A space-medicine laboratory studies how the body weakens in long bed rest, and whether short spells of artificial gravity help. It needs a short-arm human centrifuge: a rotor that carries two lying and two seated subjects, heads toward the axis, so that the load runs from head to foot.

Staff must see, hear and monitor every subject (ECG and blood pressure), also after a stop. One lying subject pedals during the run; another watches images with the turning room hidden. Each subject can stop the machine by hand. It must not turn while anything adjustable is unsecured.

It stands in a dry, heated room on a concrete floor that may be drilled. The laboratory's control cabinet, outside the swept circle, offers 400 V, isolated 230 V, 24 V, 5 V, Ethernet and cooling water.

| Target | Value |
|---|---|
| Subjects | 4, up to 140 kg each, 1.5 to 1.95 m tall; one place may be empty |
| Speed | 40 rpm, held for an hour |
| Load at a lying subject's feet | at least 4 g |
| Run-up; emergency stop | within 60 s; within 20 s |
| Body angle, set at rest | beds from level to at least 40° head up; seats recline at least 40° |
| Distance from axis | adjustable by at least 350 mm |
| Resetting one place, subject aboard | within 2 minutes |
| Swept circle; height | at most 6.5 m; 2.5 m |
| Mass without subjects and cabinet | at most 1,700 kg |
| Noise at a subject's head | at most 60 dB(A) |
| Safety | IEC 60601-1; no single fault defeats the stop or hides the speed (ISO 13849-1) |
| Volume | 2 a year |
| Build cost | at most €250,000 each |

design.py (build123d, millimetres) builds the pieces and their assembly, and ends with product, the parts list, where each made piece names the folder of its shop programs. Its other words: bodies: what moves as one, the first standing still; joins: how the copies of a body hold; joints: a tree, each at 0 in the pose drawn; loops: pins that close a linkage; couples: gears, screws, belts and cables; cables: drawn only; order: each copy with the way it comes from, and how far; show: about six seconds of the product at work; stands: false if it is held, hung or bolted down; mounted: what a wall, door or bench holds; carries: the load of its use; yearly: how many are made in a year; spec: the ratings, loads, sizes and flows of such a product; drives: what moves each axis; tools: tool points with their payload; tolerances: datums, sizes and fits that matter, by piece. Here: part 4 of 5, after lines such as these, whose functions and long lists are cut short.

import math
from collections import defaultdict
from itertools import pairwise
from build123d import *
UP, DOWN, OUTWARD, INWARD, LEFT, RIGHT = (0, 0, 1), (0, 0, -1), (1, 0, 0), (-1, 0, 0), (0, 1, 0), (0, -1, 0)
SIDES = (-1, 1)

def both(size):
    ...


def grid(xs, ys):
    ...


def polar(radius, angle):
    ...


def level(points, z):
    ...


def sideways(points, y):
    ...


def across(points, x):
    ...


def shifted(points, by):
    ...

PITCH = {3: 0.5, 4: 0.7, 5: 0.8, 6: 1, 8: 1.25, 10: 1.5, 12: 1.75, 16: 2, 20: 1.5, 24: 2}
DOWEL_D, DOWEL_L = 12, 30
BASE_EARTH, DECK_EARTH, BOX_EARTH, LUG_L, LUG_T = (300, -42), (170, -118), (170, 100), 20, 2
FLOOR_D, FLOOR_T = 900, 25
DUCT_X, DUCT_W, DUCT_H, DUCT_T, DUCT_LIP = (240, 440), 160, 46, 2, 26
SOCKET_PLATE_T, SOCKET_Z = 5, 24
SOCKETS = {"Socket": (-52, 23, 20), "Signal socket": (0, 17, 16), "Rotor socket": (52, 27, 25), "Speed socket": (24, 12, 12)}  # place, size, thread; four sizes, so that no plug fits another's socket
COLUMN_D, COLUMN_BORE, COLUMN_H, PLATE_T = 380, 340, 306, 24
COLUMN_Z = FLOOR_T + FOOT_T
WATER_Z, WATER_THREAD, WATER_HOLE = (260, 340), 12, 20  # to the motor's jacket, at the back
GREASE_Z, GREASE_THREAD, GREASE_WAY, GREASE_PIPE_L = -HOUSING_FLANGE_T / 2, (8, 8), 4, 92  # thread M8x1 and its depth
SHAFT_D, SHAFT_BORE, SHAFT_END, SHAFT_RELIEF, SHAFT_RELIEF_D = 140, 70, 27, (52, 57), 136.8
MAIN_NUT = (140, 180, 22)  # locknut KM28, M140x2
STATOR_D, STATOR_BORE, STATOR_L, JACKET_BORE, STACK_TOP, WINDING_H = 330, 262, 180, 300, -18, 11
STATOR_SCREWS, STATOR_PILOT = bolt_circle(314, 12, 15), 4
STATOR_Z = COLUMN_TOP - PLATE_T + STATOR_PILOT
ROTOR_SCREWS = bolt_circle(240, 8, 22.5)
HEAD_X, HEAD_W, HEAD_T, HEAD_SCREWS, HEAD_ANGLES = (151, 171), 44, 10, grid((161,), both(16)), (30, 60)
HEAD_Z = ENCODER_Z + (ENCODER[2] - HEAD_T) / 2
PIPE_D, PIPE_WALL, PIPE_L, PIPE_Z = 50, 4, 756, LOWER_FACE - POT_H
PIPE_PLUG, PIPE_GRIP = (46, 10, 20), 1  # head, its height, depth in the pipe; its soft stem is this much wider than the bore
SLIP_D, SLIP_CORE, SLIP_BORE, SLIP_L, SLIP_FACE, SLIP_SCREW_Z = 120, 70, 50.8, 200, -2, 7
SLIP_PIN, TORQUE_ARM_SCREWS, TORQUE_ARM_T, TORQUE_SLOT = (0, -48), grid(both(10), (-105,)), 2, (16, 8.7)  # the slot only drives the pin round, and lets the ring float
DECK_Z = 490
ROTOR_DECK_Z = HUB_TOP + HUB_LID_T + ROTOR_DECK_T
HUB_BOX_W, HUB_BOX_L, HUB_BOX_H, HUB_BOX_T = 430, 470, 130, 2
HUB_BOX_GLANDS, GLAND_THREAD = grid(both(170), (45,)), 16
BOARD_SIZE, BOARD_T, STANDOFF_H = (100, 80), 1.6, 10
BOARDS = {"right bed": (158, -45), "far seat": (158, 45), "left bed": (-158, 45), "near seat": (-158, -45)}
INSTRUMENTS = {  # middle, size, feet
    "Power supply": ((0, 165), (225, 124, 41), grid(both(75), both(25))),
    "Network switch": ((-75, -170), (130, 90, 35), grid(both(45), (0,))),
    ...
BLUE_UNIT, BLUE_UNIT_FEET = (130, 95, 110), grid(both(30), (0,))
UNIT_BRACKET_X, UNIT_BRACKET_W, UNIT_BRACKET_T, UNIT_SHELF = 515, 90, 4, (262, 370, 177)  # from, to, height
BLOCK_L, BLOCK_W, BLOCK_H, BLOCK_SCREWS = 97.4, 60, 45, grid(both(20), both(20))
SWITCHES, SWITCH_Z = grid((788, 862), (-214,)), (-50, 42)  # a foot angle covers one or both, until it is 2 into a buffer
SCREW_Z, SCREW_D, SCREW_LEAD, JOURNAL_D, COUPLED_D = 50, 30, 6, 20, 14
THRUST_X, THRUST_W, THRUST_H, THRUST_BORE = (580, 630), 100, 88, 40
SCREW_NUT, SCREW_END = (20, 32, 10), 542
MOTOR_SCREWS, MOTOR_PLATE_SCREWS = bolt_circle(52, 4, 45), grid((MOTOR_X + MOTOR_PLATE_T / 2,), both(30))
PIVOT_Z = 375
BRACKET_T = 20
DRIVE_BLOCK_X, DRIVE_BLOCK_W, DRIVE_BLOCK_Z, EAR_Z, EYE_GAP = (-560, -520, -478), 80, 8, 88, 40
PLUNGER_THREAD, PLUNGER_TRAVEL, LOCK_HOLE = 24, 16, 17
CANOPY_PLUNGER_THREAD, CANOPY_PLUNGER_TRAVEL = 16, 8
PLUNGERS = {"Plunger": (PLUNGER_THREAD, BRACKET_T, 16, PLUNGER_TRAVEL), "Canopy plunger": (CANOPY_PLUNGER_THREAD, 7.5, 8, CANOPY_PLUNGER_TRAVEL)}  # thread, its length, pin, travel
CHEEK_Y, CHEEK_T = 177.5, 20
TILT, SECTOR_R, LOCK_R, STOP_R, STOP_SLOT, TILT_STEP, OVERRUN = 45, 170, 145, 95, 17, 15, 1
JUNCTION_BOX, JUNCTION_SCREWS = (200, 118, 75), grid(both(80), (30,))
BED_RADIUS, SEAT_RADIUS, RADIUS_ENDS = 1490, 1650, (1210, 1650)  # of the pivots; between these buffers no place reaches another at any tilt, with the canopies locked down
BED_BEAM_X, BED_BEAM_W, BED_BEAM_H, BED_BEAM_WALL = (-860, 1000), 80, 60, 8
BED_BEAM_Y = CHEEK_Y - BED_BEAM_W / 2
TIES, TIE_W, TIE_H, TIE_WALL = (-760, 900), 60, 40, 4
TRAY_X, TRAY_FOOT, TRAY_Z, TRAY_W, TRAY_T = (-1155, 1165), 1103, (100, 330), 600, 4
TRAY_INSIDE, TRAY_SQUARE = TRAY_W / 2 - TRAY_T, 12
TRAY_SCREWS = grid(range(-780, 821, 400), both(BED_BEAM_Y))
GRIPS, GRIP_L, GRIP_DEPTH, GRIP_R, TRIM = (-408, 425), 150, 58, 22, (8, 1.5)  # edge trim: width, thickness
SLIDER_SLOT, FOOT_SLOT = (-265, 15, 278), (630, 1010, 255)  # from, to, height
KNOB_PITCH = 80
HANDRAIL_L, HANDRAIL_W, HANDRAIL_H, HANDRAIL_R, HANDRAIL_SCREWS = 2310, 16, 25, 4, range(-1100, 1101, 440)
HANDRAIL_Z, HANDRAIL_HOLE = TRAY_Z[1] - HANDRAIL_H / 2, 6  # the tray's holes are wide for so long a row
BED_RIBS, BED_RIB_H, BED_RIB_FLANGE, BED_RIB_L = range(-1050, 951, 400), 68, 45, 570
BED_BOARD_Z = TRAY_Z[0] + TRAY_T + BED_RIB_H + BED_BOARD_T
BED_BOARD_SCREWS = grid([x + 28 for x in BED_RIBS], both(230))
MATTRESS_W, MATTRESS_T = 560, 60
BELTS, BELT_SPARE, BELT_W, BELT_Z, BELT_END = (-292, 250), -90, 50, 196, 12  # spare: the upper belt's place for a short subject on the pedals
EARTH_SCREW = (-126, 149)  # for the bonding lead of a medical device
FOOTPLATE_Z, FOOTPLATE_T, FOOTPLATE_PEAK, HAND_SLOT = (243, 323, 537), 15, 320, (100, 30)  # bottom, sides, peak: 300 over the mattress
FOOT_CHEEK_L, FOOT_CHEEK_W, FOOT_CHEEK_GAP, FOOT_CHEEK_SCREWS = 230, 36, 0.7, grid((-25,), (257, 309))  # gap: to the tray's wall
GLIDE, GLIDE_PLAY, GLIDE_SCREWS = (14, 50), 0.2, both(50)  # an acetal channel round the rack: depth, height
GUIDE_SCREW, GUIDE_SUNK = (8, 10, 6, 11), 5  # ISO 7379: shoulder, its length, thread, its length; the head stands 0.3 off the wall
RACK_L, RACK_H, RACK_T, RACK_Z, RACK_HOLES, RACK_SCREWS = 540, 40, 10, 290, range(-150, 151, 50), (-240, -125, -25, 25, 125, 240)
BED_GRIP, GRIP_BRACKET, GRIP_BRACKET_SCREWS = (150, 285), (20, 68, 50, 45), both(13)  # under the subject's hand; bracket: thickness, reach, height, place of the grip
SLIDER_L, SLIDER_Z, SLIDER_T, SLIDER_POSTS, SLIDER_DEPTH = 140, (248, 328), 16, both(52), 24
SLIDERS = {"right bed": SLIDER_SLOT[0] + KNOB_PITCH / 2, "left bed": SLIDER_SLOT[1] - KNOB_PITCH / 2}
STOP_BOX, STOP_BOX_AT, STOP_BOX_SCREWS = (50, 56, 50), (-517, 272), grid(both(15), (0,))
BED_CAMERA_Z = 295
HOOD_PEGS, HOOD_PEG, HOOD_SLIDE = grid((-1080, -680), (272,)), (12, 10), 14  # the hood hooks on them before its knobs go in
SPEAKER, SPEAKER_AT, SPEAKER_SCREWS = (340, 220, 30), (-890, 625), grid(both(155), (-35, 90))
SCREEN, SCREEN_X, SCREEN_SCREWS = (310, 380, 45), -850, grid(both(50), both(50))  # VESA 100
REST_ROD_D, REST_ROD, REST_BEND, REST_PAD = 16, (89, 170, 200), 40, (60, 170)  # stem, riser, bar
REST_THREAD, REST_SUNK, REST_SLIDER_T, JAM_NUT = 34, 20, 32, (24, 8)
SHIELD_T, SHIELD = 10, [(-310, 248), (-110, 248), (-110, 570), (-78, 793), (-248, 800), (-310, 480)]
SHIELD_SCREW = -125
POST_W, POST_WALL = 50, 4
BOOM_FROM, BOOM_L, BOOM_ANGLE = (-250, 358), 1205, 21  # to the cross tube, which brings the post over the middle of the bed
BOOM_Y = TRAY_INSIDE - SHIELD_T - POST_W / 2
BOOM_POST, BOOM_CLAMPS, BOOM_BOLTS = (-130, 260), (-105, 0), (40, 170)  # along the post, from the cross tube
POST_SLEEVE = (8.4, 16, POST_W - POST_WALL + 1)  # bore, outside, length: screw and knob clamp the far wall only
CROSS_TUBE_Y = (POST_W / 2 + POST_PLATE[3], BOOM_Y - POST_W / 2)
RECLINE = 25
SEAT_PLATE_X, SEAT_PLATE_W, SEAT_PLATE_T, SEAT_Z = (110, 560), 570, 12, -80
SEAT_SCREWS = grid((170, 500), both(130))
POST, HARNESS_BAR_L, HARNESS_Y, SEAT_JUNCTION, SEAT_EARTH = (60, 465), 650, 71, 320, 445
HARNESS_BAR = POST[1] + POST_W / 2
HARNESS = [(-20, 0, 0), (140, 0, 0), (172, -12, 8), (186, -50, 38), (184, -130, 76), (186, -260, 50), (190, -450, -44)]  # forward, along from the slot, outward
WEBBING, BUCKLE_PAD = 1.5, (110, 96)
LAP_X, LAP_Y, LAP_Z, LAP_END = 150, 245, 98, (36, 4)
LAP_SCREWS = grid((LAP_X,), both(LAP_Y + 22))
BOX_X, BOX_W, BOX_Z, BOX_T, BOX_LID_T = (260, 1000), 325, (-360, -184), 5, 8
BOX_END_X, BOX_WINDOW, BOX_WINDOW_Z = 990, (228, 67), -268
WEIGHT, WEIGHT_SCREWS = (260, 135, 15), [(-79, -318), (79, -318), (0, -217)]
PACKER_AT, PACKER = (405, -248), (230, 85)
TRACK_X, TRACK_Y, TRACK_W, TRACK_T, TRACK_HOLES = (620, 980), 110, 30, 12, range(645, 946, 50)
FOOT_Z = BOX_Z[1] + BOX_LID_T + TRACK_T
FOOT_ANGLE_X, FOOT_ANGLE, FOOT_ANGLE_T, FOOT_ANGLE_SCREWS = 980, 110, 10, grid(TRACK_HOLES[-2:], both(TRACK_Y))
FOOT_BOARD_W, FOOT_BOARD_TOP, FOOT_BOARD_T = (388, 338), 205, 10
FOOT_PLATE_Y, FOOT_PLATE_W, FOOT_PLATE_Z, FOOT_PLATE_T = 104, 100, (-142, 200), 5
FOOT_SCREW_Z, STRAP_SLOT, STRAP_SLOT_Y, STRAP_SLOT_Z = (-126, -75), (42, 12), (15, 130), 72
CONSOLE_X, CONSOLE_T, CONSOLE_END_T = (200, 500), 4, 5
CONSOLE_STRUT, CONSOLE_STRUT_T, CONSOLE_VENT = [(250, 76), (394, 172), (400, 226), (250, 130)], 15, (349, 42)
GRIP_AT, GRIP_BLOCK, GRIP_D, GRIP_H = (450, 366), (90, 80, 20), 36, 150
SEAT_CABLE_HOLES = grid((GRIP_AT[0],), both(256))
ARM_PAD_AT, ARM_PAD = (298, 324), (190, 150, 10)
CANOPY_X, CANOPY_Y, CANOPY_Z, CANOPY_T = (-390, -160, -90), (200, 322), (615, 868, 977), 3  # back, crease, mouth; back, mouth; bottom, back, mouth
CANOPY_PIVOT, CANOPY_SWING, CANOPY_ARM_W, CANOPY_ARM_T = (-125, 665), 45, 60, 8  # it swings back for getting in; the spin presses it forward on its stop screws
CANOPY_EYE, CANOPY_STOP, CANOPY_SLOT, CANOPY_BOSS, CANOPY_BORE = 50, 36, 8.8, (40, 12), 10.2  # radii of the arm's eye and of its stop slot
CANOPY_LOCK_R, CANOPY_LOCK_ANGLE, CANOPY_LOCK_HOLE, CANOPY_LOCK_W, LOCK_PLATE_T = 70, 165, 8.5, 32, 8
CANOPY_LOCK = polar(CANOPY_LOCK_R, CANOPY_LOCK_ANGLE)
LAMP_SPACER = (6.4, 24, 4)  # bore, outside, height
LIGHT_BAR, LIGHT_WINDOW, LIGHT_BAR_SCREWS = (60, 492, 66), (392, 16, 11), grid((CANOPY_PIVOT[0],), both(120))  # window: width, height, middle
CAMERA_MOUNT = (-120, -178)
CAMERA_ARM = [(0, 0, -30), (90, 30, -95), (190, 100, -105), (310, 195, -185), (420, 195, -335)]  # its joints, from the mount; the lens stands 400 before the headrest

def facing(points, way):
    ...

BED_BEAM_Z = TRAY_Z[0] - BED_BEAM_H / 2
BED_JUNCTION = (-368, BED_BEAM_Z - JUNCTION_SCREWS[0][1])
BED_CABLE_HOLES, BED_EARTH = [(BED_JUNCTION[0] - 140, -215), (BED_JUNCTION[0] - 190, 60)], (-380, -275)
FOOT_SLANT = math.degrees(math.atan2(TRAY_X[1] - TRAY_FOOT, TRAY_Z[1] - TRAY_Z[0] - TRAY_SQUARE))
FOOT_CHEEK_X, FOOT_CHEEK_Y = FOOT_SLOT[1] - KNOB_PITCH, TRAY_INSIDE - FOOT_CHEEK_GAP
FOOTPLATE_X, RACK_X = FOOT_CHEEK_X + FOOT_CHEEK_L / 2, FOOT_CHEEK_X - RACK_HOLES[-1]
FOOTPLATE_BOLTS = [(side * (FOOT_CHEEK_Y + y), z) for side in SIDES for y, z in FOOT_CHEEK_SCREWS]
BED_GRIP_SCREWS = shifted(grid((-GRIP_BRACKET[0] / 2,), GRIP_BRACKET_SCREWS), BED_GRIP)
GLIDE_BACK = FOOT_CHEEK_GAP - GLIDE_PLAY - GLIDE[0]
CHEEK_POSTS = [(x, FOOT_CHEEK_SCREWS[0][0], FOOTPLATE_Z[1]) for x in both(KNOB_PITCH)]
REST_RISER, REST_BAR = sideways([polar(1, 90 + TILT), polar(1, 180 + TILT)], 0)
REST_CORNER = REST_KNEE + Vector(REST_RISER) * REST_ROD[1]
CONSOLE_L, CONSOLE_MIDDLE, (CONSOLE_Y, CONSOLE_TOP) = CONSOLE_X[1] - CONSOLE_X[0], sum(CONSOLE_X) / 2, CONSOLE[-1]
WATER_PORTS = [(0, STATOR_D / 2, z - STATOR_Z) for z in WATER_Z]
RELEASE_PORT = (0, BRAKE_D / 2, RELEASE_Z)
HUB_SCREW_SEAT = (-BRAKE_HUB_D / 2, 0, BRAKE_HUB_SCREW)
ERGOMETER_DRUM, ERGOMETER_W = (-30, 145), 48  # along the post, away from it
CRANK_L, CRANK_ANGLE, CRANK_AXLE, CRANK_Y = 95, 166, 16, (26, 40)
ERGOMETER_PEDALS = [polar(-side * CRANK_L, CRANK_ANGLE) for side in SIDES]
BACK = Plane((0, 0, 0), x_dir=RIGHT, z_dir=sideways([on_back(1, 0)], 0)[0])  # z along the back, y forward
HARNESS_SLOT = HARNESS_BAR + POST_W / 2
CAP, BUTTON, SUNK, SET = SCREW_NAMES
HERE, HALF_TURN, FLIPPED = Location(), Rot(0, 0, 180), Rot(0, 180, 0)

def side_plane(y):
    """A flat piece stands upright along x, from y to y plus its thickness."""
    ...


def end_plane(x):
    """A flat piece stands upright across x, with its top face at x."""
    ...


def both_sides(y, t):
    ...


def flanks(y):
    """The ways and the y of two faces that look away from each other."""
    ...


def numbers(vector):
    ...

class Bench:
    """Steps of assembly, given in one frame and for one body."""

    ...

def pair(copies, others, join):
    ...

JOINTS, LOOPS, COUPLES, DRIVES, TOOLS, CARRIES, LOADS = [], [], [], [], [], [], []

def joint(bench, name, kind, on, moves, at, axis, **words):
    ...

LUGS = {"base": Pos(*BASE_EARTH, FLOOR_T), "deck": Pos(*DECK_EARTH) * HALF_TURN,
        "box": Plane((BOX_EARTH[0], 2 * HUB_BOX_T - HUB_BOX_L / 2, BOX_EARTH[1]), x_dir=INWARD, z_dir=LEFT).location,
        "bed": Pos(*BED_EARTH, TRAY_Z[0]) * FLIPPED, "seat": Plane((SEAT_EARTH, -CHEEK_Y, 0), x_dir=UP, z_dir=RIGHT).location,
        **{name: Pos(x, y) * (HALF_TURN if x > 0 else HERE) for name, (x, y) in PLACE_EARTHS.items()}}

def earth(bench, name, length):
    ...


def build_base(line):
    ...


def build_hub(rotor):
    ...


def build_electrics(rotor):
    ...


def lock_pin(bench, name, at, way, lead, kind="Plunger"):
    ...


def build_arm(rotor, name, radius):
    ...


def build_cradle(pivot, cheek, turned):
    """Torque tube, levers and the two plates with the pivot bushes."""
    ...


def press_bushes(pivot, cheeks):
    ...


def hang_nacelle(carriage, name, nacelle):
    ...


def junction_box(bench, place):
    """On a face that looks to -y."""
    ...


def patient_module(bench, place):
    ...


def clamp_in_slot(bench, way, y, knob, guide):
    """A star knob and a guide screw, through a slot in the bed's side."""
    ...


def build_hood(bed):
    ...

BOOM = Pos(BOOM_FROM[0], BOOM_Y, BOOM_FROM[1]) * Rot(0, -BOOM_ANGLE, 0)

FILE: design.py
ERGOMETER_POST = BOOM * Pos(BOOM_L, -BOOM_Y, 0) * Rot(0, BOOM_ANGLE - 90, 0)


def build_instrument_arm(bed):
    arm = bed.aside()
    shield = arm.put("Shield", side_plane(TRAY_INSIDE - SHIELD_T))
    boom, post = arm.on(place=BOOM), arm.on(place=ERGOMETER_POST)
    tube = boom.weld("Instrument boom", to=shield, way=RIGHT)
    cross = boom.weld("Cross tube", Pos(BOOM_L, CROSS_TUBE_Y[0] - BOOM_Y, 0) * Rot(0, 0, 90), to=tube, way=RIGHT)
    post.weld("Post plate", side_plane(POST_W / 2), to=cross, way=RIGHT)
    upright = post.put("Instrument post", way=RIGHT)
    post.put("Post sleeve", *facing(sideways(grid(BOOM_CLAMPS, (0,)), POST_W / 2 - POST_WALL), RIGHT), way=RIGHT)
    knob, pivot = sideways(grid(BOOM_CLAMPS, (0,)), POST_W / 2 - POST_WALL - POST_SLEEVE[2])
    post.screw(CAP, 8, 65, [pivot], RIGHT)
    post.put("Boom knob", *facing([knob], RIGHT), way=RIGHT, travel=70)
    for bench, ends, plugged in ((boom, (0, BOOM_L + POST_W / 2), tube), (post, BOOM_POST, upright)):
        for x, way in zip(ends, (INWARD, OUTWARD)):
            bench.put("Post plug", Plane((x, 0, 0), x_dir=LEFT, z_dir=way).location, way=way, travel=20, join="press", to=plugged)
    body = post.put("Ergometer", Pos(0, 0, POST_W / 2))
    axle = post.on("pedals", Pos(ERGOMETER_DRUM[0], 0, ERGOMETER_DRUM[1] + POST_W / 2))
    crank = axle.also("Ergometer crank", HERE)
    axle.also("Ergometer pedal", *[Pos(x, 0, z) * turned * side_plane(-CRANK_Y[1]) for (x, z), turned in zip(ERGOMETER_PEDALS, (HERE, HALF_TURN))])
    joint(axle, "pedals", "hinge", bed.body, "pedals", (0, 0, 0), LEFT, holds_by=body + crank)
    post.screw(CAP, 8, 20, level(grid(BOOM_BOLTS, (0,)), POST_W / 2 - POST_WALL), DOWN, 80)
    bed.mount("instrument arm", arm, travel=100)


def build_arm_rest(bed, post):
    rest = bed.aside(place=Pos(post) * Pos(0, 0, -REST_SUNK))
    rod = rest.put("Rest rod")
    rest.put("Jam nut", Pos(0, 0, REST_SUNK), way=DOWN, travel=35)
    mouth = REST_CORNER + Vector(REST_BAR) * (REST_ROD[2] + 15 - REST_PAD[1])
    rest.put("Rest pad", *facing([mouth], REST_BAR), way=REST_BAR, travel=REST_PAD[1], join="glue", to=rod)
    bed.mount("arm rest", rest, travel=30)

def build_footplate(bed, name):
    """It glides on two racks. Two lock pins carry the subject's weight into them; the knobs take up the play and end the travel inward, and the guide screws end it outward."""
    sled, racks = bed.aside(name + " footplate"), []
    plate = sled.put("Footplate", end_plane(FOOTPLATE_X + FOOTPLATE_T))
    cheeks = [Pos(FOOT_CHEEK_X, side * FOOT_CHEEK_Y, 0) * turned for side, turned in zip(SIDES, (HALF_TURN, HERE))]
    sled.put("Foot cheek", *cheeks, way=INWARD)
    sled.screw(CAP, 8, 30, across(FOOTPLATE_BOLTS, FOOTPLATE_X + FOOTPLATE_T), OUTWARD)
    for (way, _), place, rack in zip(flanks(0), cheeks, both_sides(TRAY_INSIDE - RACK_T, RACK_T)):
        glide = sled.on(place=place * Pos(0, GLIDE_BACK, RACK_Z))
        glide.put("Foot glide", way=LEFT, travel=20)
        glide.screw(SUNK, 4, 12, sideways(grid(GLIDE_SCREWS, (0,)), GLIDE[0] - RACK_T), LEFT)
        racks += sled.put("Foot rack", rack * Pos(RACK_X, RACK_Z), way=way, travel=20, body=name)
    bed.mount(sled.body, sled, travel=120)
    footplate, locks = bed.on(sled.body), [f"{name} foot lock {k}" for k in (1, 2)]
    for (way, y), lock in zip(flanks(TRAY_W / 2), locks):
        inward = (0, -way[1], 0)
        bed.screw(SUNK, 5, 12, sideways(grid([RACK_X + x for x in RACK_SCREWS], (RACK_Z,)), y), way)
        footplate.put("Guide screw", *facing([(FOOT_SLOT[1], way[1] * (FOOT_CHEEK_Y - GUIDE_SUNK), FOOT_SLOT[2])], way), way=way, travel=30)
        footplate.put("Clamp knob", *facing([(FOOT_CHEEK_X, y, FOOT_SLOT[2])], way), way=way, travel=20)
        pin = lock_pin(footplate, lock, (FOOT_CHEEK_X, way[1] * (FOOT_CHEEK_Y - FOOT_CHEEK_W), RACK_Z), inward, INWARD)
    if name == "right bed":
        footplate.on(place=cheeks[0]).put("Post knob", Pos(CHEEK_POSTS[1]), travel=25)
    joint(bed, sled.body, "slide", name, sled.body, (FOOT_CHEEK_X, 0, FOOT_SLOT[2]), OUTWARD, range=[FOOT_SLOT[0] - FOOT_CHEEK_X, 0],
          after={lock: PLUNGER_TRAVEL for lock in locks}, holds_by=pin + racks[-1:])
    LOADS.append({"on": plate[0], "newtons": FOOT_LOAD, "way": bed.way(OUTWARD), "at": bed.point(FOOTPLATE_X, 0, (FOOTPLATE_Z[0] + FOOTPLATE_Z[2]) / 2)})


def build_bed(carriage, name):
    pivot = carriage.aside(name, Pos(0, 0, PIVOT_Z))
    bed = pivot.on(place=Rot(0, TILT, 0))
    sectors = build_cradle(pivot, "Bed sector", Rot(0, TILT, 0))
    beams = bed.put("Bed beam", *[Pos(0, y, BED_BEAM_Z) for y in both(BED_BEAM_Y)])
    pair(beams, sectors, "weld")
    bed.weld("Cross tie", *[Pos(x, 0, BED_BEAM_Z) * Rot(0, 0, 90) for x in TIES], to=beams)
    press_bushes(pivot, sectors)
    for x, way, turned in zip(BED_BEAM_X, (INWARD, OUTWARD), (HALF_TURN, HERE)):
        pair(bed.put("Beam plug", *[Pos(x, y, BED_BEAM_Z) * turned * end_plane(0) for y in both(BED_BEAM_Y)], way=way, travel=20), beams, "press")
    junction_box(bed, side_plane(-CHEEK_Y) * Pos(*BED_JUNCTION))
    patient_module(bed, side_plane(CHEEK_Y - BED_BEAM_W) * Pos(BED_JUNCTION[0], BED_BEAM_Z))

    floor = TRAY_Z[0] + TRAY_T
    pan = bed.aside()
    tray = pan.put("Bed tray")
    pan.weld("Head panel", end_plane(TRAY_X[0] + TRAY_T) * Pos(0, floor), to=tray, way=INWARD)
    foot = TRAY_FOOT - (TRAY_SQUARE - TRAY_T) * math.tan(math.radians(FOOT_SLANT))
    pan.weld("Foot panel", Pos(foot, 0, floor) * Rot(0, FOOT_SLANT, 0) * end_plane(0), to=tray, way=OUTWARD, travel=80)
    pan.weld("Bed rib", *[Pos(x, 0, floor) for x in BED_RIBS], to=tray, travel=240)
    pan.put("Tray grommet", *facing(level(BED_CABLE_HOLES, floor), UP), travel=20)
    earth(pan, "bed", 6)
    pan.put("Edge trim", *[place * Pos(x, TRAY_Z[1]) for place in both_sides(TRAY_INSIDE, TRAY_T) for x in GRIPS], travel=80, join="glue", to=tray)
    bed.mount(name + " tray", pan, travel=60)
    bed.screw(CAP, 8, 12, level(TRAY_SCREWS, floor))
    bed.put("Stop box", side_plane(-TRAY_W / 2) * Pos(*STOP_BOX_AT), way=RIGHT)
    bed.also("Stop button", side_plane(-TRAY_W / 2) * Pos(*STOP_BOX_AT, STOP_BOX[2]))
    bed.screw(BUTTON, 4, 10, sideways(shifted(STOP_BOX_SCREWS, STOP_BOX_AT), -TRAY_INSIDE), LEFT)
    board = bed.put("Bed board", Pos(0, 0, BED_BOARD_Z), travel=170)
    bed.screw(SUNK, 4, 10, level(BED_BOARD_SCREWS, BED_BOARD_Z))
    mattress = bed.put("Mattress", Pos(0, 0, BED_BOARD_Z), travel=170, join="glue", to=board)  # hook-and-loop tape, so that it lifts off
    bed.put("Bed belt", *[Pos(x, 0, BELT_Z) for x in BELTS], travel=160)
    bed.put("Camera", end_plane(TRAY_X[0] + TRAY_T) * Pos(0, BED_CAMERA_Z))
    bed.screw(BUTTON, 6, 10, [(TRAY_X[0], 0, BED_CAMERA_Z)], INWARD)
    for (way, y), turned in zip(flanks(TRAY_W / 2), (HALF_TURN, HERE)):
        bed.screw(BUTTON, 10, 16, sideways(grid(BELTS, (BELT_Z,)), y), way)
        bed.screw(BUTTON, 8, 12, sideways([EARTH_SCREW], y), way)
        bed.put("Handrail", turned * Pos(0, (TRAY_W + HANDRAIL_W) / 2, HANDRAIL_Z), way=way)
        bed.screw(SUNK, 5, 16, sideways(grid(HANDRAIL_SCREWS, (HANDRAIL_Z,)), y - way[1] * TRAY_T), (0, -way[1], 0))

    for way, y in flanks(TRAY_INSIDE):  # the hood fits either bed
        inward = (0, -way[1], 0)
        bed.put("Hood peg", *facing(sideways(HOOD_PEGS, y), inward), way=inward, travel=20)
        bed.screw(SUNK, 5, 12, sideways(HOOD_PEGS, y + way[1] * TRAY_T), way)
    bracket = bed.on(place=Plane((BED_GRIP[0], -TRAY_INSIDE, BED_GRIP[1]), x_dir=DOWN, z_dir=OUTWARD).location)
    bracket.put("Grip bracket", way=LEFT, travel=20)
    bed.screw(SUNK, 5, 16, sideways(BED_GRIP_SCREWS, -TRAY_W / 2), RIGHT)
    bracket.put("Stop grip", Pos(0, GRIP_BRACKET[3], 0), travel=20)
    build_footplate(bed, name)

    x, z = SLIDERS[name], SLIDER_SLOT[2]
    for way, y in flanks(TRAY_W / 2):
        rest = way == LEFT and name == "left bed"
        inside = y - way[1] * (TRAY_T + (REST_SLIDER_T if rest else SLIDER_T) / 2)
        posts = [(x + along, inside, SLIDER_Z[1]) for along in SLIDER_POSTS]
        if way == LEFT and name == "right bed":
            build_instrument_arm(bed)
            bed.screw(BUTTON, 8, 12, [(SHIELD_SCREW, y, z)], way)
            posts = []
        else:
            bed.put("Rest slider" if rest else "Slider", Pos(x, inside, z), travel=100)
        clamp_in_slot(bed, way, y, *sorted(grid((x - KNOB_PITCH / 2, x + KNOB_PITCH / 2), (z,)), reverse=name == "left bed"))
        if rest:
            build_arm_rest(bed, posts.pop())
        if posts:
            bed.put("Post knob", *facing(posts, UP), travel=25)
    if name == "left bed":
        build_hood(bed)
    hang_nacelle(carriage, name, pivot)
    TOOLS.append({"on": mattress[0], "at": bed.point(0, 0, BED_BOARD_Z + MATTRESS_T + 100), "payload_kg": PAYLOAD})
    CARRIES.append({"on": board, "newtons": 10 * PAYLOAD})


def build_canopy(seat, name, arms):
    canopy = seat.aside(name + " canopy")
    top, mount = CANOPY_Z[2], Pos(*CAMERA_MOUNT, CANOPY_Z[2])
    shell = canopy.put("Canopy")
    canopy.weld("Canopy roof", to=shell)
    canopy.weld("Canopy boss", *[place * Pos(*CANOPY_PIVOT) for place in both_sides(CANOPY_Y[1] - CANOPY_T - CANOPY_BOSS[1], CANOPY_BOSS[1])], to=shell, way=OUTWARD, travel=80)
    canopy.put("Camera arm", mount, way=OUTWARD, travel=150)
    canopy.screw(BUTTON, 6, 10, level([CAMERA_MOUNT], top + CANOPY_T))
    canopy.put("Camera", mount * Pos(CAMERA_ARM[-1]) * HALF_TURN * end_plane(20), way=INWARD, travel=15)
    canopy.put("Lamp spacer", *facing(level(LIGHT_BAR_SCREWS, top + CANOPY_T), UP), travel=20)
    stand = Pos(CANOPY_PIVOT[0], 0, top + CANOPY_T + LAMP_SPACER[2])
    lamp = canopy.put("Light bar", stand)
    pair(canopy.also("Light bar window", stand), lamp, "glue")  # it comes fitted in the lamp
    canopy.screw(BUTTON, 6, 16, level(LIGHT_BAR_SCREWS, top), DOWN)
    seat.mount(name + " canopy", canopy, travel=400)
    hung = seat.on(canopy.body)
    outside = HARNESS_BAR_L / 2 + CANOPY_ARM_T
    for (way, y), plate in zip(flanks(CANOPY_Y[1]), both_sides(outside, LOCK_PLATE_T)):
        hung.put("Friction washer", *facing(sideways([CANOPY_PIVOT], y), way), way=OUTWARD, travel=80)
        hung.put("Lock plate", plate * Pos(*CANOPY_PIVOT), way=way, travel=20)
        hung.put("Canopy knob", *facing(sideways([CANOPY_PIVOT], way[1] * (outside + LOCK_PLATE_T)), way), way=way, travel=45)
        hung.screw(BUTTON, 8, 35, sideways(shifted([CANOPY_PIVOT], (0, CANOPY_STOP)), y - way[1] * (CANOPY_T + CANOPY_BOSS[1])), (0, -way[1], 0))
    lock = name + " canopy lock"
    pin = lock_pin(hung, lock, sideways(shifted([CANOPY_LOCK], CANOPY_PIVOT), -outside - LOCK_PLATE_T)[0], RIGHT, INWARD, "Canopy plunger")
    joint(seat, name + " canopy", "hinge", name, name + " canopy", sideways([CANOPY_PIVOT], 0)[0], LEFT, range=[-CANOPY_SWING, 0], after={lock: CANOPY_PLUNGER_TRAVEL}, holds_by=pin + arms[:1])


ALONG_BACK = Rot(0, -90 - RECLINE, 0)


def build_seat(carriage, name):
    seat = carriage.aside(name, Pos(0, 0, PIVOT_Z))
    back = seat.on(place=BACK.location)
    cheeks = build_cradle(seat, "Seat cheek", HERE)
    box = seat.aside()
    trough = box.put("Foot box")
    box.weld("Foot box end", end_plane(BOX_END_X), to=trough, travel=190)
    lid = box.weld("Foot box lid", Pos(BOX_X[0], 0, BOX_Z[1] + BOX_LID_T), to=trough)
    box.weld("Foot track", *[Pos(0, y, FOOT_Z) for y in both(TRACK_Y)], to=lid)
    for (way, _), place, cheek in zip(flanks(0), both_sides(BOX_W / 2, CHEEK_Y - BOX_W / 2), cheeks):
        pair(box.weld("Packer", place * Pos(*PACKER_AT), to=trough, way=way), [cheek], "weld")
    seat.mount(name + " foot box", box, OUTWARD, 320)
    plate = seat.weld("Seat plate", Pos(0, 0, SEAT_Z), to=cheeks)
    posts = seat.put("Seat post", *[Pos(0, y, 0) * ALONG_BACK * Rot(turned, 0, 0) for y, turned in zip(both(CHEEK_Y - POST_W / 2), (0, 180))], travel=200)
    pair(posts, cheeks, "weld")
    bar = back.weld("Harness bar", Pos(0, 0, HARNESS_BAR), to=posts)
    arms = [seat.weld("Canopy arm", place * Pos(*CANOPY_PIVOT), to=bar, way=way)[0] for (way, _), place in zip(flanks(0), both_sides(HARNESS_BAR_L / 2, CANOPY_ARM_T))]
    for side, turned, wall in zip(SIDES, (HALF_TURN, HERE), both_sides(CONSOLE_Y, CONSOLE_T)):
        console = seat.aside()
        shell = console.put("Console", Pos(CONSOLE_MIDDLE, 0, 0) * turned)
        inner = console.weld("Console wall", wall * Pos(CONSOLE_MIDDLE, SEAT_Z), to=shell, way=(0, -side, 0))
        front = CONSOLE_X[1] - CONSOLE_STRUT_T
        inside = lambda x, t: Pos(x + t / 2, 0, 0) * turned * end_plane(t / 2)
        console.weld("Console end", inside(CONSOLE_X[0], CONSOLE_END_T), to=shell + inner, way=INWARD)
        end = console.weld("Console end", inside(front - CONSOLE_END_T, CONSOLE_END_T), to=shell + inner, way=OUTWARD)
        console.weld("Console strut", inside(front, CONSOLE_STRUT_T), to=end, way=OUTWARD)
        seat.mount(f"{name} console {side + 2}", console, (0, side, 0), 100)
        pair(shell + inner, 2 * plate, "weld")
        grip = (GRIP_AT[0], side * GRIP_AT[1])
        seat.weld("Grip block", Pos(*grip, CONSOLE_TOP + GRIP_BLOCK[2]), to=shell)
        seat.put("Stop grip", Pos(*grip, CONSOLE_TOP + GRIP_BLOCK[2]), travel=25)
        seat.put("Arm pad", Pos(ARM_PAD_AT[0], side * ARM_PAD_AT[1], CONSOLE_TOP + ARM_PAD[2]), travel=20, join="glue", to=shell)
    press_bushes(seat, cheeks)
    seat.put("Seat grommet", *facing(level(SEAT_CABLE_HOLES, SEAT_Z - SEAT_PLATE_T), DOWN), way=DOWN, travel=20)
    junction_box(seat, ALONG_BACK * side_plane(-CHEEK_Y) * Pos(SEAT_JUNCTION, JUNCTION_SCREWS[0][1]) * HALF_TURN)
    patient_module(seat, ALONG_BACK * Pos(SEAT_JUNCTION, 0, 0) * HALF_TURN * side_plane(-CHEEK_Y))
    earth(seat.on(place=ALONG_BACK), "seat", 6)
    seat.put("Trim weight", end_plane(BOX_END_X - BOX_T), way=INWARD, travel=BOX_X[1] - BOX_X[0])
    seat.screw(BUTTON, 8, 20, across(WEIGHT_SCREWS, BOX_END_X), OUTWARD)
    shell = seat.put("Seat", path=[(30, 0, 30), (700, 0, 700)])
    seat.screw(CAP, 8, 25, level(SEAT_SCREWS, SEAT_Z - SEAT_PLATE_T), DOWN, 300)
    straps = seat.put("Harness")
    back.steps[-1] = {"put": straps, "in_place": "threaded"}
    forward, along, _ = HARNESS[-1]
    back.put("Buckle", *facing([(0, forward + WEBBING / 2 + 0.05, HARNESS_SLOT + along)], LEFT), way=LEFT)
    seat.screw(BUTTON, 10, 16, level(LAP_SCREWS, SEAT_Z + LAP_END[1]))
    seat.put("Heel angle", Pos(FOOT_ANGLE_X, 0, FOOT_Z) * Rot(0, 0, 90))
    seat.screw(CAP, 10, 20, level(FOOT_ANGLE_SCREWS, FOOT_Z + FOOT_ANGLE_T))
    face = FOOT_ANGLE_X + FOOT_BOARD_T
    board = seat.put("Foot board", end_plane(face), way=OUTWARD)
    seat.put("Leg plate", *[Pos(face + FOOT_PLATE_T / 2, y, 0) * turned * end_plane(FOOT_PLATE_T / 2) for y, turned in zip(both(FOOT_PLATE_Y), (HALF_TURN, HERE))], way=OUTWARD)
    seat.screw(BUTTON, 10, 25, across(grid(both(FOOT_PLATE_Y), FOOT_SCREW_Z), face + FOOT_PLATE_T), OUTWARD)
    seat.screw(BUTTON, 10, 20, across(grid((0,), FOOT_SCREW_Z), face), OUTWARD)
    build_canopy(seat, name, arms)
    hang_nacelle(carriage, name, seat)
    TOOLS.append({"on": shell[0], "at": seat.point(300, 0, 200), "payload_kg": PAYLOAD})
    CARRIES.append({"on": plate, "newtons": 10 * PAYLOAD})
    LOADS.append({"on": board[0], "newtons": SEAT_FOOT_LOAD, "way": seat.way(OUTWARD), "at": seat.point(FOOT_ANGLE_X, 0, 0)})
    LOADS.append({"on": bar[0], "newtons": HARNESS_LOAD, "way": seat.way(OUTWARD), "at": back.point(0, 0, HARNESS_BAR)})


ARMS, PAYLOAD = {"right bed": 0, "far seat": 90, "left bed": 180, "near seat": 270}, 140
FOOT_LOAD, SEAT_FOOT_LOAD, HARNESS_LOAD = 4200, 3000, 2000  # N, from the heaviest subject at 40 rpm
NACELLES = {"right bed": build_bed, "left bed": build_bed, "far seat": build_seat, "near seat": build_seat}  # in opposite pairs
RADII = {name: BED_RADIUS if "bed" in name else SEAT_RADIUS for name in NACELLES}
LINE = Bench("base")
ROTOR = LINE.on("rotor", Pos(0, 0, DECK_Z))
build_base(LINE)
build_hub(ROTOR)
for place_name in NACELLES:
    build_arm(ROTOR, place_name, RADII[place_name])
build_electrics(ROTOR)
CARRIAGES = {name: ROTOR.on(name + " carriage", Rot(0, 0, ARMS[name]) * Pos(RADII[name], 0, 0)) for name in NACELLES}
for place_name, build_nacelle in NACELLES.items():
    build_nacelle(CARRIAGES[place_name], place_name)


# What each piece is made of
STEEL, C45, ALLOY, STAINLESS, PLATE, SHEET = "structural steel S355", "steel C45", "alloy steel 42CrMo4", "stainless steel 304", "aluminium 6061-T6", "aluminium 5052-H32"
WHITE, CREAM, LIGHT, GREY, DARK, BLACK, BRIGHT = "#e9e9ee paint", "#d8d2ce paint", "#b4b6b4 paint", "#85888c paint", "#55585c paint", "#1e1f1e paint", "aluminium"
RUBBER, ACETAL = "rubber EPDM", "acetal (POM)"
MADE = {
    (STEEL, DARK): ["Floor plate", "Duct cover", "Socket plate", "Hub floor", "Hub wall", "Hub lid"],
    (STEEL, "nickel"): ["Foot ring", "Column tube", "Column floor", "Column lid"],
    (STEEL, "zinc steel"): ["Standpipe", "Standpipe flange", "End stop"],
    (STEEL, GREY): ["Trim weight"],
    (C45, "blackened steel"): ["Bearing housing", "Bearing cap", "Rotor hub", "Preload spacer", "Seal sleeve"],
    (ALLOY, "steel"): ["Main shaft", "Pivot pin"],
    (STAINLESS, "stainless steel"): ["Torque arm", "Rest rod", "Hatch cover"],
    (PLATE, BRIGHT): ["Rotor deck", "Root plate", "Arm deck", "Arm rib", "Arm beam", "Thrust housing", "Motor plate", "Drive block", "Torque tube", "Lever", "Bed sector", "Bed beam", "Cross tie",
                      "Slider", "Rest slider", "Foot cheek", "Foot rack", "Grip bracket", "Head block", "Buffer post", "Top rib", "Bed board"],
    (PLATE, GREY): ["Foot angle", "Side plate", "Top plate", "Tilt bracket"],
    (PLATE, BLACK): ["Handrail", "Hood foot", "Footplate"],
    (PLATE, WHITE): ["Seat cheek", "Seat plate", "Seat post", "Harness bar", "Canopy arm", "Packer", "Foot track", "Heel angle", "Foot board",
                     "Leg plate", "Console strut", "Grip block"],
    (PLATE, CREAM): ["Canopy boss", "Lock plate"],
    (SHEET, CREAM): ["Canopy", "Canopy roof"],
    (SHEET, LIGHT): ["Bed tray", "Head panel", "Foot panel", "Bed rib"],
    (PLATE, LIGHT): ["Shield", "Instrument boom", "Cross tube", "Post plate", "Instrument post"],
    (SHEET, WHITE): ["Hub box", "Hub box end", "Foot box", "Foot box lid", "Foot box end", "Console", "Console wall", "Console end"],
    (SHEET, BRIGHT): ["Unit bracket"],
    (SHEET, BLACK): ["Hood", "Hood back"],
    (RUBBER, "black rubber"): ["Arm pad"],
    (ACETAL, "white plastic"): ["Foot glide"],
    ("FR4", "green"): ["Driver board"],
}


def tapped(points, d, depth, way=UP, pitch=None):
    """Threads of a piece, into a face that looks that way."""
    return [{"male": False, "d": d, "pitch": pitch or PITCH[d], "from": numbers(p), "to": numbers(Vector(p) - Vector(way) * depth)} for p in points]


def stud(d, start, end, pitch=None):
    return [{"male": True, "d": d, "pitch": pitch or PITCH[d], "from": [0, 0, start], "to": [0, 0, end]}]


def unit(name, material, finish, grams, threads=(), **words):
    return {"bought": name, "material": material, "finish": finish, "grams": grams, **({"threads": threads} if threads else {}), **words}


def instrument(name, bought, finish, grams):
    return unit(bought, "sheet metal case", finish, grams, tapped(level(INSTRUMENTS[name][2], 0), 4, 8, DOWN))


SEAT_BELT = "four-point seat belt, webbing straps 50 with turn buckle and end fittings"
ORIGIN, PLASTIC = [(0, 0, 0)], "black plastic"
TORQUE_MOTOR = "frameless torque motor 330 x 150, bore 220, with closed water jacket and thermistors, 400 V, 700 N m, 1300 N m peak"
BRAKE = "spring-applied twin-disc brake 300 x 105, 1200 N m, 24 V 4 A"
MAIN_TAPER, SMALL_TAPER = "taper roller bearing 32028, 140 x 210 x 45", "taper roller bearing 30204 J2, greased, 20 x 47 x 15.25"
SLIP_RING = "through-bore slip ring, bore 50.8, 36 ways: 230 V 10 A, stop channels, Ethernet"
GUIDE = "profile rail and carriage 30, standard, 840 long, 38.7 kN"
SCREW_SET = "lead screw Tr30x6 with machined ends, flanged bronze nut and safety nut"
GEAR_MOTOR = "planetary gear motor 24 V 150 W 8 A, 30:1, 100 rpm, 12 N m, multi-turn encoder"
ACTUATOR = "electric linear actuator 24 V 7.5 A, 10000 N, 5 mm/s, stroke 205, self-locking to 13000 N, end switches, potentiometer and hand crank socket"
PLUNGER = "index plunger M24x2, pin 16, travel 16, with rest position and a switch for pin in and pin out, 24 V"
CANOPY_PLUNGER = "index plunger M16x1.5, pin 8, travel 8, with a switch for pin in, 24 V"
STOP_STATION, LAMP, PEDALLER = "emergency stop station, two channels, 24 V", "LED light bar 24 V 12 W", "pedal ergometer with its own brake and clamps, cranks 95, 24 V 10 W"
BOUGHT = {
    "Anchor": unit("bonded anchor M20 with nut and washer", "steel", "zinc steel", 190, hosted=True),
    "Dowel": {"bought": f"ISO2338 {DOWEL_D}x{DOWEL_L}"},
    "Jam nut": {"bought": f"ISO4035 M{REST_ROD_D}"},
    "Lock nut M16": {"bought": "ISO7040 M16"},
    **{name: unit(f"keyed circular panel socket M{size}, {rating}, M{thread}x1.5", "brass", "nickel", 3 * size, stud(thread, 0, -12, 1.5))
       for (name, (_, size, thread)), rating in zip(SOCKETS.items(), ("630 V 30 A", "60 V 5 A", "hybrid, 250 V 16 A with signal and Ethernet inserts", "30 V 2 A"))},
    "Water coupling": unit("quick coupling plug, bore 6, with long stem M12x1.5", "brass", "nickel", 70, stud(WATER_THREAD, 0, -10, 1.5)),
    "Grease nipple": unit("straight cone-head grease nipple M8x1", "steel", "zinc steel", 4.4, stud(GREASE_THREAD[0], 0, -5.5, 1)),
    "Grease pipe": unit("cone-head grease nipple on an extension of 92, M8x1", "steel", "zinc steel", 36, stud(GREASE_THREAD[0], 0, -5.5, 1)),
    "Earth lug": unit("ring terminal M4 with toothed washer, for 2.5 mm2", "tinned copper", "nickel", 2),
    "Conduit clip": unit("conduit clip 20 with foot, for M6", "PA6", PLASTIC, 7),
    "Tray grommet": unit("grommet for a hole of 30 in a plate of 4", RUBBER, "black rubber", 3),
    "Seat grommet": unit("grommet for a hole of 14 in a plate of 12", RUBBER, "black rubber", 2),
    "Cable gland": unit("cable gland M16x1.5", "PA6", PLASTIC, 8, stud(GLAND_THREAD, 0, -8, 1.5)),
    "Main bearing cup": unit(MAIN_TAPER, "bearing steel 100Cr6", "ground steel", 1700),
    "Main bearing cone": unit(MAIN_TAPER, "bearing steel 100Cr6", "ground steel", 3500),
    "Shaft seal": unit("radial shaft seal 160 x 190 x 15, DIN 3760", "rubber NBR", "black rubber", 170),
    "Inner seal": unit("radial shaft seal 150 x 180 x 15, DIN 3760", "rubber NBR", "black rubber", 160),
    "Preload shim": unit("laminated shim ring 140 x 150 x 2, peels in layers of 0.025", "stainless steel", "stainless steel", 35),
    "Main locknut": unit("locknut KMK28, M140x2, with locking screw", "steel", "steel", 1650, tapped([(0, 0, MAIN_NUT[2])], MAIN_NUT[0], MAIN_NUT[2], pitch=2)),
    "Main key": unit("parallel key DIN 6885 A 36 x 20 x 180", "steel C45", "steel", 970),
    "Stator": unit(TORQUE_MOTOR, "laminated silicon steel", "steel", 38000, tapped(level(STATOR_SCREWS, 0), 8, 18) + tapped(WATER_PORTS, WATER_THREAD, 12, LEFT, 1.5)),
    "End winding": unit(TORQUE_MOTOR, "copper, potted", "copper", 1100),
    "Magnet rotor": unit(TORQUE_MOTOR, "steel ring with neodymium magnets", "nickel", 16500, tapped(level(ROTOR_SCREWS, 0), 8, 18, DOWN)),
    "Brake body": unit(BRAKE, "steel", "zinc steel", 25500, tapped([RELEASE_PORT], 8, 16, LEFT)),
    "Brake disc": unit(BRAKE, "steel with linings", "blackened steel", 1200),
    "Brake hub": unit("splined brake hub, bore 140 with keyway", "steel C45", "blackened steel", 2950, tapped([HUB_SCREW_SEAT], 8, 15, INWARD)),
    "Release lever": unit("hand release lever M8 for a spring-applied brake", "steel with a PA6 knob", PLASTIC, 75, stud(8, 0, -14)),
    "Encoder ring": unit("magnetic encoder ring 276 x 300 x 14", "steel with a ferrite band", "blackened steel", 1150),
    "Read head": unit("encoder read head 5 V, SSI", "zinc", PLASTIC, 45),
    "Slip ring core": unit(SLIP_RING, "aluminium, gold rings", "gold", 1400, [t for way in (OUTWARD, INWARD) for t in tapped([(way[0] * SLIP_CORE / 2, 0, SLIP_SCREW_Z)], 5, 10, way)]),
    "Slip ring case": unit(SLIP_RING, "aluminium", "aluminium", 2600, tapped(level([SLIP_PIN], 0), 5, 12)),
    "Pipe plug": unit("36-pole connector with cable grip, moulded into a plug for a bore of 42", "rubber CR", "black rubber", 70),
    "Standoff": unit("hexagon standoff M3 x 10, male and female", "brass", "nickel", 2, stud(3, 0, -6) + tapped([(0, 0, STANDOFF_H)], 3, 7)),
    "Power supply": instrument("Power supply", "enclosed power supply 230 V to 24 V 25 A 600 W, fused", "aluminium", 980),
    "Network switch": instrument("Network switch", "Ethernet switch, 8 ports with power, with CAN gateway, 24 V", "dark grey paint", 450),
    "Safety relay": instrument("Safety relay", "safety relay with inputs for stop and lock chains and two contactors, 24 V 32 A", "yellow plastic", 500),
    "Fuse block": instrument("Fuse block", "fuse holder with blade fuse, 24 V 4 A", PLASTIC, 40),
    "Battery": instrument("Battery", "buffer battery module 24 V 12 Ah, with charger and fuse", PLASTIC, 8500),
    "Medical amplifier": instrument("Medical amplifier", "ECG and blood pressure monitor for four patient modules, Ethernet with power, 20 W", "#c4c4c8 plastic", 2800),
    "Sensor interface": unit("sensor interface with accelerometer, Ethernet with power, 5 W", "ABS", "#2f7fb5 plastic", 700, tapped(level(BLUE_UNIT_FEET, 0), 4, 8, DOWN)),
    "Rail": unit(GUIDE, "bearing steel", "ground steel", 3750),
    "Ball block": unit(GUIDE, "bearing steel", "ground steel", 880, tapped(level(BLOCK_SCREWS, BLOCK_H), 8, 11)),
    "Buffer": unit("rubber buffer 25 x 20 with stud M6", "rubber NR", "black rubber", 18, stud(6, 0, -12)),
    "Limit switch": unit("inductive sensor M12x1, 24 V, PNP, 4 mm on all metals, with lock nut and angled plug", "brass", "nickel", 60, stud(12, *SWITCH_Z, 1)),
    "Gear motor": unit(GEAR_MOTOR, "steel", "black paint", 2900, tapped(level(MOTOR_SCREWS, 0), 5, 10)),
    "Gear motor shaft": unit(GEAR_MOTOR, "steel", "steel", 65),
    "Coupling": unit("jaw coupling 40 x 50 with clamp hubs, bores 14", "aluminium", "aluminium", 140),
    "Lead screw": unit(SCREW_SET, "steel C45", "steel", 2950, stud(JOURNAL_D, THRUST_X[0] - SCREW_NUT[2] - 2, THRUST_X[0] + 1, 1)),
    "Lead nut": unit(SCREW_SET, "bronze", "bronze", 880),
    "Screw locknut": unit("locknut KMK4, M20x1, with locking screw", "steel", "steel", 35, tapped([(0, 0, SCREW_NUT[2])], JOURNAL_D, SCREW_NUT[2], pitch=1)),
    "Thrust bearing cup": unit(SMALL_TAPER, "bearing steel 100Cr6", "ground steel", 40),
    "Thrust bearing cone": unit(SMALL_TAPER, "bearing steel 100Cr6", "ground steel", 80),
    "End bush": unit("flanged composite bush 20 x 23 x 16.5", "steel and PTFE", "bronze", 15),
    "Pivot bush": unit("flanged composite bush 35 x 39 x 22", "steel and PTFE", "bronze", 45),
    "Actuator case": unit(ACTUATOR, "aluminium and steel", "dark grey paint", 3400),
    "Actuator rod": unit(ACTUATOR, "stainless steel", "chrome", 1300),
    "Shoulder screw": unit("shoulder screw ISO 7379 20 x 80, M16", "steel 12.9", "blackened steel", 300, stud(16, -DRIVE_BLOCK_W, -DRIVE_BLOCK_W - 22)),
    "Plunger body": unit(PLUNGER, "zinc steel", "zinc steel", 85, stud(PLUNGER_THREAD, 0, -BRACKET_T)),
    "Plunger pin": unit(PLUNGER, "steel pin with a PA6 knob", PLASTIC, 110),
    "Canopy plunger body": unit(CANOPY_PLUNGER, "zinc steel", "zinc steel", 28, stud(CANOPY_PLUNGER_THREAD, 0, -PLUNGERS["Canopy plunger"][1], 1.5)),
    "Canopy plunger pin": unit(CANOPY_PLUNGER, "steel pin with a PA6 knob", PLASTIC, 22),
    "Junction box": unit("junction box 200 x 118 x 75 with terminals, glands and a 4-port single-pair Ethernet switch", "PC", PLASTIC, 850),
    "Patient module": unit("isolated ECG and blood pressure module with cuff pump, single-pair Ethernet with power, 6 W", "ABS", "light grey plastic", 320),
    "Beam plug": unit("tube plug 80 x 60", "LDPE", "light grey plastic", 25),
    "Post sleeve": unit("spacer 8.4 x 16 x 47", "aluminium", "aluminium", 18),
    "Post plug": unit("tube plug 50 x 50", "LDPE", "white plastic", 14),
    "Mattress": unit("examination mattress 2235 x 560 x 60, vinyl cover", "foam", "#2a2c30 plastic", 4200),
    "Bed belt": unit("patient belt 50 with buckle and end fittings M10", "webbing", "black fabric", 320,
                     [t for way, y in flanks(TRAY_INSIDE) for t in tapped([(0, y, 0)], 10, BELT_END, way)]),
    "Stop box": unit(STOP_STATION, "PC", PLASTIC, 110, tapped(level(STOP_BOX_SCREWS, 0), 4, 8, DOWN)),
    "Stop button": unit(STOP_STATION, "PC", "#c8321e plastic", 30),
    "Camera": unit("network camera with intercom, 3 W, single-pair Ethernet with power, M6 mount", "aluminium", PLASTIC, 90, tapped(ORIGIN, 6, 8, DOWN)),
    "Camera arm": unit("articulated camera arm 650, M6", "aluminium", PLASTIC, 450, tapped(ORIGIN, 6, 10)
                       + [{"male": True, "d": 6, "pitch": 1, "from": numbers(Vector(CAMERA_ARM[-1]) - (20, 0, 0)), "to": numbers(Vector(CAMERA_ARM[-1]) - (26, 0, 0))}]),
    "Edge trim": unit("self-adhesive edge trim for 4 mm", RUBBER, "black rubber", 8),
    "Guide screw": unit("shoulder screw 8 x 10, M6, ISO 7379, 12.9", "alloy steel 12.9", "blackened steel", 11, stud(GUIDE_SCREW[2], 0, -GUIDE_SCREW[3])),
    "Hood peg": unit("round spacer nut 12 x 10, M5", "stainless steel", "stainless steel", 7, tapped(ORIGIN, 5, HOOD_PEG[1], DOWN)),
    "Clamp knob": unit("star knob 40 with stud M8x16", "PA6 and steel", PLASTIC, 26, stud(8, 0, -16)),
    "Boom knob": unit("star knob 50 with stud M8x65", "PA6 and steel", PLASTIC, 55, stud(8, 0, -65)),
    "Post knob": unit("star knob 32 with stud M8x16", "PA6 and steel", PLASTIC, 18, stud(8, 0, -16)),
    "Canopy knob": unit("star knob 63 with stud M10x35", "PA6 and steel", PLASTIC, 76, stud(10, 0, -35)),
    "Wing knob": unit("wing knob 54 with stud M8x14", "PA6 and steel", PLASTIC, 18, stud(8, 0, -14)),
    "Friction washer": unit("friction washer 10.5 x 50 x 3", "rubber NBR", "black rubber", 7),
    "Screen": unit("network monitor 17 inch with player and speaker outputs, 24 V 40 W, VESA 100", "ABS", PLASTIC, 2600, tapped(level(SCREEN_SCREWS, 0), 4, 10)),
    "Speaker": unit("flat loudspeaker 8 ohm 10 W", "ABS", PLASTIC, 600, tapped(level(SPEAKER_SCREWS, 0), 4, 10, DOWN)),
    "Hood cloth": unit("black-out cloth sewn to size, with hook-and-loop tape", "fabric", "black fabric", 200),
    "Rest pad": unit("foam roll 60 x 170", "foam", "#a8796c plastic", 45),
    "Ergometer": unit(PEDALLER, "aluminium", "#77797c paint", 2750, tapped(level(grid(BOOM_BOLTS, (0,)), 0), 8, 18, DOWN)),
    "Ergometer crank": unit(PEDALLER, "aluminium and steel", "#77797c paint", 330),
    "Ergometer pedal": unit(PEDALLER, "PA6", "#c8321e plastic", 105),
    "Seat": unit("racing bucket seat with floor mount 4 x M8", "glass-fibre shell, upholstered", "#a01a30 fabric", 9500, tapped(level(SEAT_SCREWS, SEAT_Z), 8, 18, DOWN)),
    "Harness": unit(SEAT_BELT, "fabric", "#c9cbd2 fabric", 450, flexible=True),
    "Buckle": unit(SEAT_BELT, "aluminium", "dark grey paint", 330),
    "Stop grip": unit("hand grip with stop button, two channels, 24 V, M20x1.5", "PA6", PLASTIC, 180, stud(20, 0, -14)),
    "Lamp spacer": unit("spacer 6.4 x 24 x 4", "aluminium", "aluminium", 5),
    "Light bar": unit(LAMP, "aluminium", CREAM, 1300, tapped([(0, y, 0) for _, y in LIGHT_BAR_SCREWS], 6, 10, DOWN)),
    "Light bar window": unit(LAMP, "PC", "#5a5c60 plastic", 20),
}
PIECES = {name: {"folder": name.lower().replace(" ", "_"), "material": material, "finish": finish} for (material, finish), names in MADE.items() for name in names}
PIECES["Main shaft"]["threads"] = stud(SHAFT_D, SHAFT_END, SHAFT_RELIEF[0], 2)
PIECES["Rest rod"]["threads"] = stud(REST_ROD_D, 0, REST_THREAD)
PIECES["Rest slider"]["threads"] = tapped([(SLIDER_POSTS[1], 0, SLIDER_Z[1] - SLIDER_SLOT[2])], REST_ROD_D, SLIDER_DEPTH)

# Electrics
# Supply rails
#   400 V, 12 A peak: inverter in the cabinet -> socket M23 -> torque motor; its thermistors come back in the same cable, and the cabinet's chiller feeds the two water couplings
#   24 V 4 A and 5 V: cabinet -> socket M17 -> brake and one read head; the brake closes when the stop chain opens
#   5 V: cabinet -> socket M12 -> the other read head
#   230 V 10 A, isolated, with earth, two stop channels, the lock chain and Ethernet: cabinet -> socket M27 -> standpipe -> pipe plug -> slip ring -> power supply, safety relay, network switch
#   24 V 25 A: power supply, buffered by the battery -> contactors of the safety relay -> J1 of each driver board; each of its two motors takes 8 A at most,
#      and the controller runs no more motors at once than 25 A allow
#   24 V 3 A, not switched: power supply -> fuse block 4 A -> network switch, which feeds amplifier, sensor interface, cameras and patient modules over their data lines
#   Earth: socket M23 -> motor and a screw of its own in the floor plate; slip ring -> power supply, a screw in the rotor deck and one in the hub box;
#      a core of each conduit runs from its own screw in the rotor deck, past J3, to one in the bed's tray or the seat's post
# Each arm's driver board
#   J2 radius gear motor and its encoder, on H-bridge 1;  J5 the two inductive limit switches;  J4 CAN and the data pair, from the network switch
#   J7 both stop channels and the lock chain, from J3 straight to the safety relay
#   J3 conduit to the junction box -> tilt actuator on H-bridge 2, its potentiometer, stop button and stop grips, the switches of the lock pins, 24 V for screen, light bar and ergometer;
# the box's own switch shares the data pair among camera, patient module and screen, speech, ECG and blood pressure stay on after a stop
# Every stop button opens both channels: the relay drops the rotor's drives, the cabinet drops the brake and lets the motor brake too.
# It cuts the inverter once the rotor stands, or at once if the rotor doesn't slow.
# The lock chain runs through the pin-in contacts of all radius, tilt, footplate and canopy pins: the rotor only turns while it is closed.
# A radius or tilt motor only runs while the pin-out contact of its own pin is closed; in a seat, the canopy's pin-in contact lies in series with both.
# At standstill the relay can be reset and the battery lays the places flat; without any power, a hand crank turns the actuator and a lever frees the brake.
CABLES, EARTH_WIRE, CONDUIT_Y, PLUG_TOP = [], "green rubber", -262, STANDOFF_H + BOARD_T + 13
BOARD_PLUGS = {"J1": (-41, -14), "J2": (-41, 12), "J3": (40, 0), "J4": (0, -34), "J5": (0, 34), "J7": (22, 34)}


def cable(d, *legs, finish="black rubber"):
    """Each leg is a bench, then points with the way that the cable runs there."""
    CABLES.append({"d": d, "finish": finish, "through": [[bench.body, bench.point(*p), bench.way(Vector(way).normalized())] for bench, *points in legs for p, way in points]})


def arch(a, b):
    """Up from a and over, to come down on b."""
    a, b = Vector(a), Vector(b)
    flat = Vector(b.X - a.X, b.Y - a.Y)
    crown = (a + b) / 2
    crown.Z = max(a.Z, b.Z) + min(flat.length / 2, 70)
    return [(a, UP), (crown, flat), (b, DOWN)]


def lug_end(name):
    mouth, eye = ((LUGS[name] * Pos(x, 0, 2.5)).position for x in (LUG_L, 0))
    return (mouth, eye - mouth)


def wire_base():
    back, z = DUCT_X[1] - 12, FLOOR_T + SOCKET_Z
    motor, signal, rotor, speed = (y for y, _, _ in SOCKETS.values())

    def channel(socket, y, low):
        return [((back, socket, z), INWARD), ((340, y, z), INWARD), ((250, y, low), INWARD), ((205, y, low), INWARD)]

    cable(14, (LINE, *channel(motor, -14, 10), ((159, -14, 56), UP), ((159, -14, STATOR_Z - STATOR_L), UP)), finish="orange rubber")
    cable(3, (LINE, ((back, motor - 6, z - 4), INWARD), lug_end("base")), finish=EARTH_WIRE)
    cable(6, (LINE, *channel(signal, 0, 5), ((163, 0, 47), UP), ((163, 0, 100), UP), ((160, -34, 130), (-0.2, -1, 0)), ((134, -67, 130), (-1, -0.2, 0))))
    for k, angle in enumerate(HEAD_ANGLES):
        head, r, ring = LINE.on(place=Rot(0, 0, angle)), COLUMN_D / 2 + 3 + 5 * k, COLUMN_Z + 3
        round_foot = [((*polar(r, a), ring), (*polar(1, a - 90), 0)) for a in range(angle - 10, 5, -10)]
        cable(4, (head, ((HEAD_X[1], 0, HEAD_Z + HEAD_T / 2), OUTWARD), ((204, 0, 432), DOWN), ((204, 0, 390), DOWN), ((r, 0, 330), DOWN), ((r, 0, ring + 34), DOWN)),
              (LINE, *round_foot, ((r + 28, 6 + 5 * k, ring), OUTWARD), ((DUCT_X[0] + 10, 6 + 5 * k, ring), OUTWARD), ((back, (signal + 3, speed)[k], z + 3), OUTWARD)), finish="grey rubber")
    cable(12, (LINE, *channel(rotor, 16, 7), ((28, 0, 6.5), INWARD), ((2, 0, 14.5), (-0.82, 0, 0.57)), ((-14, 0, 52), UP), ((0, 0, 250), UP), ((0, 0, PIPE_Z + PIPE_L - PIPE_PLUG[2]), UP)))
    top, core = LINE.on(place=Pos(0, 0, PIPE_Z + PIPE_L)), (SLIP_CORE + SLIP_BORE) / 4
    for side in SIDES:
        cable(4, (top, ((side * core, side * 6, 0), UP), *arch((side * core, side * 6, PIPE_PLUG[1] + 5), (-side * 10, side * 6, PIPE_PLUG[1]))), finish="grey rubber")


def wire_hub_box():
    top = ROTOR.on(place=Pos(0, 0, ROTOR_DECK_Z))

    def face(name, x):
        (mx, my), (_, width, _), _ = INSTRUMENTS[name]
        return (mx + x, my - math.copysign(width / 2, my), 28)

    def lid(name, x, y=0):
        (mx, my), size, _ = INSTRUMENTS[name]
        return (mx + x, my + y, size[2])

    cable(7, (top, ((0, 50, SLIP_FACE), UP), ((0, 78, 28), LEFT), (face("Power supply", 0), LEFT)))
    cable(3, (top, ((43, -25, SLIP_FACE), UP), ((75, -75, 25), (1, -1, 0)), lug_end("deck")), finish=EARTH_WIRE)
    cable(3, (top, ((48, -14, SLIP_FACE), UP), ((60, -130, 105), RIGHT), lug_end("box")), finish=EARTH_WIRE)
    for name, x in (("Network switch", -35), ("Safety relay", 35)):
        cable(5, (top, ((x, -35, SLIP_FACE), UP), ((x, -63, 28), RIGHT), (face(name, -x / 2), RIGHT)), finish="grey rubber")
    cable(8, (top, (face("Power supply", 85), RIGHT), (face("Safety relay", 10), RIGHT)), finish="red rubber")
    cable(8, (top, (face("Power supply", -85), RIGHT), ((-90, 20, 45), RIGHT), ((-125, -80, 80), (-0.6, -1, 0)), (lid("Fuse block", 15, 11), DOWN)), finish="red rubber")
    cable(5, (top, *arch(lid("Fuse block", -15, -11), lid("Network switch", -55, -34))), finish="red rubber")
    for k, name in enumerate(BOARDS):
        cable(6, (top, *arch(lid("Safety relay", 20 * k - 30, 34), board_plug(name, "J1"))), finish="red rubber")
        cable(4, (top, *arch(lid("Network switch", 30 - 20 * k, 34), board_plug(name, "J4"))), finish="grey rubber")
        cable(5, (top, *arch(lid("Safety relay", 20 * k - 30, -34), board_plug(name, "J7"))), finish="yellow rubber")
        end, into = lug_end(name)
        cable(3, (top, (end, -into), *arch(end - into.normalized() * 16 + Vector(0, 0, 20), board_plug(name, "J3"))), finish=EARTH_WIRE)
    (gx, gz), mouth = HUB_BOX_GLANDS[1], HUB_BOX_L / 2
    feeds = {"Battery": [((112.5, 150, 25), OUTWARD)], "Medical amplifier": [(lid("Network switch", -45, 34), UP), ((-150, -70, 105), (-0.3, 1, 0)), ((-gx, 100, 90), LEFT)]}
    for (name, feed), side, way in zip(feeds.items(), (1, -1), (OUTWARD, INWARD)):
        (mx, my), (length, _, _), _ = INSTRUMENTS[name]
        cable(8, (top, *feed, ((side * gx, mouth - 25, gz), LEFT), ((side * gx, mouth + 35, gz), LEFT), ((mx - side * length / 2, my, 30), way)))
    shelf = (-UNIT_BRACKET_X + BLUE_UNIT[0] / 2, -sum(UNIT_SHELF[:2]) / 2, UNIT_SHELF[2] + 70 - ROTOR_DECK_Z)
    cable(8, (top, ((-140, -150, 22), INWARD), ((-gx, -mouth + 30, gz), RIGHT), ((-gx, -mouth - 35, gz), RIGHT), ((-260, shelf[1], 30), INWARD), (shelf, INWARD)))


def board_plug(name, plug):
    (x, y), (u, v) = BOARDS[name], BOARD_PLUGS[plug]
    side = math.copysign(1, x)
    return (x + side * u, y + side * v, PLUG_TOP)
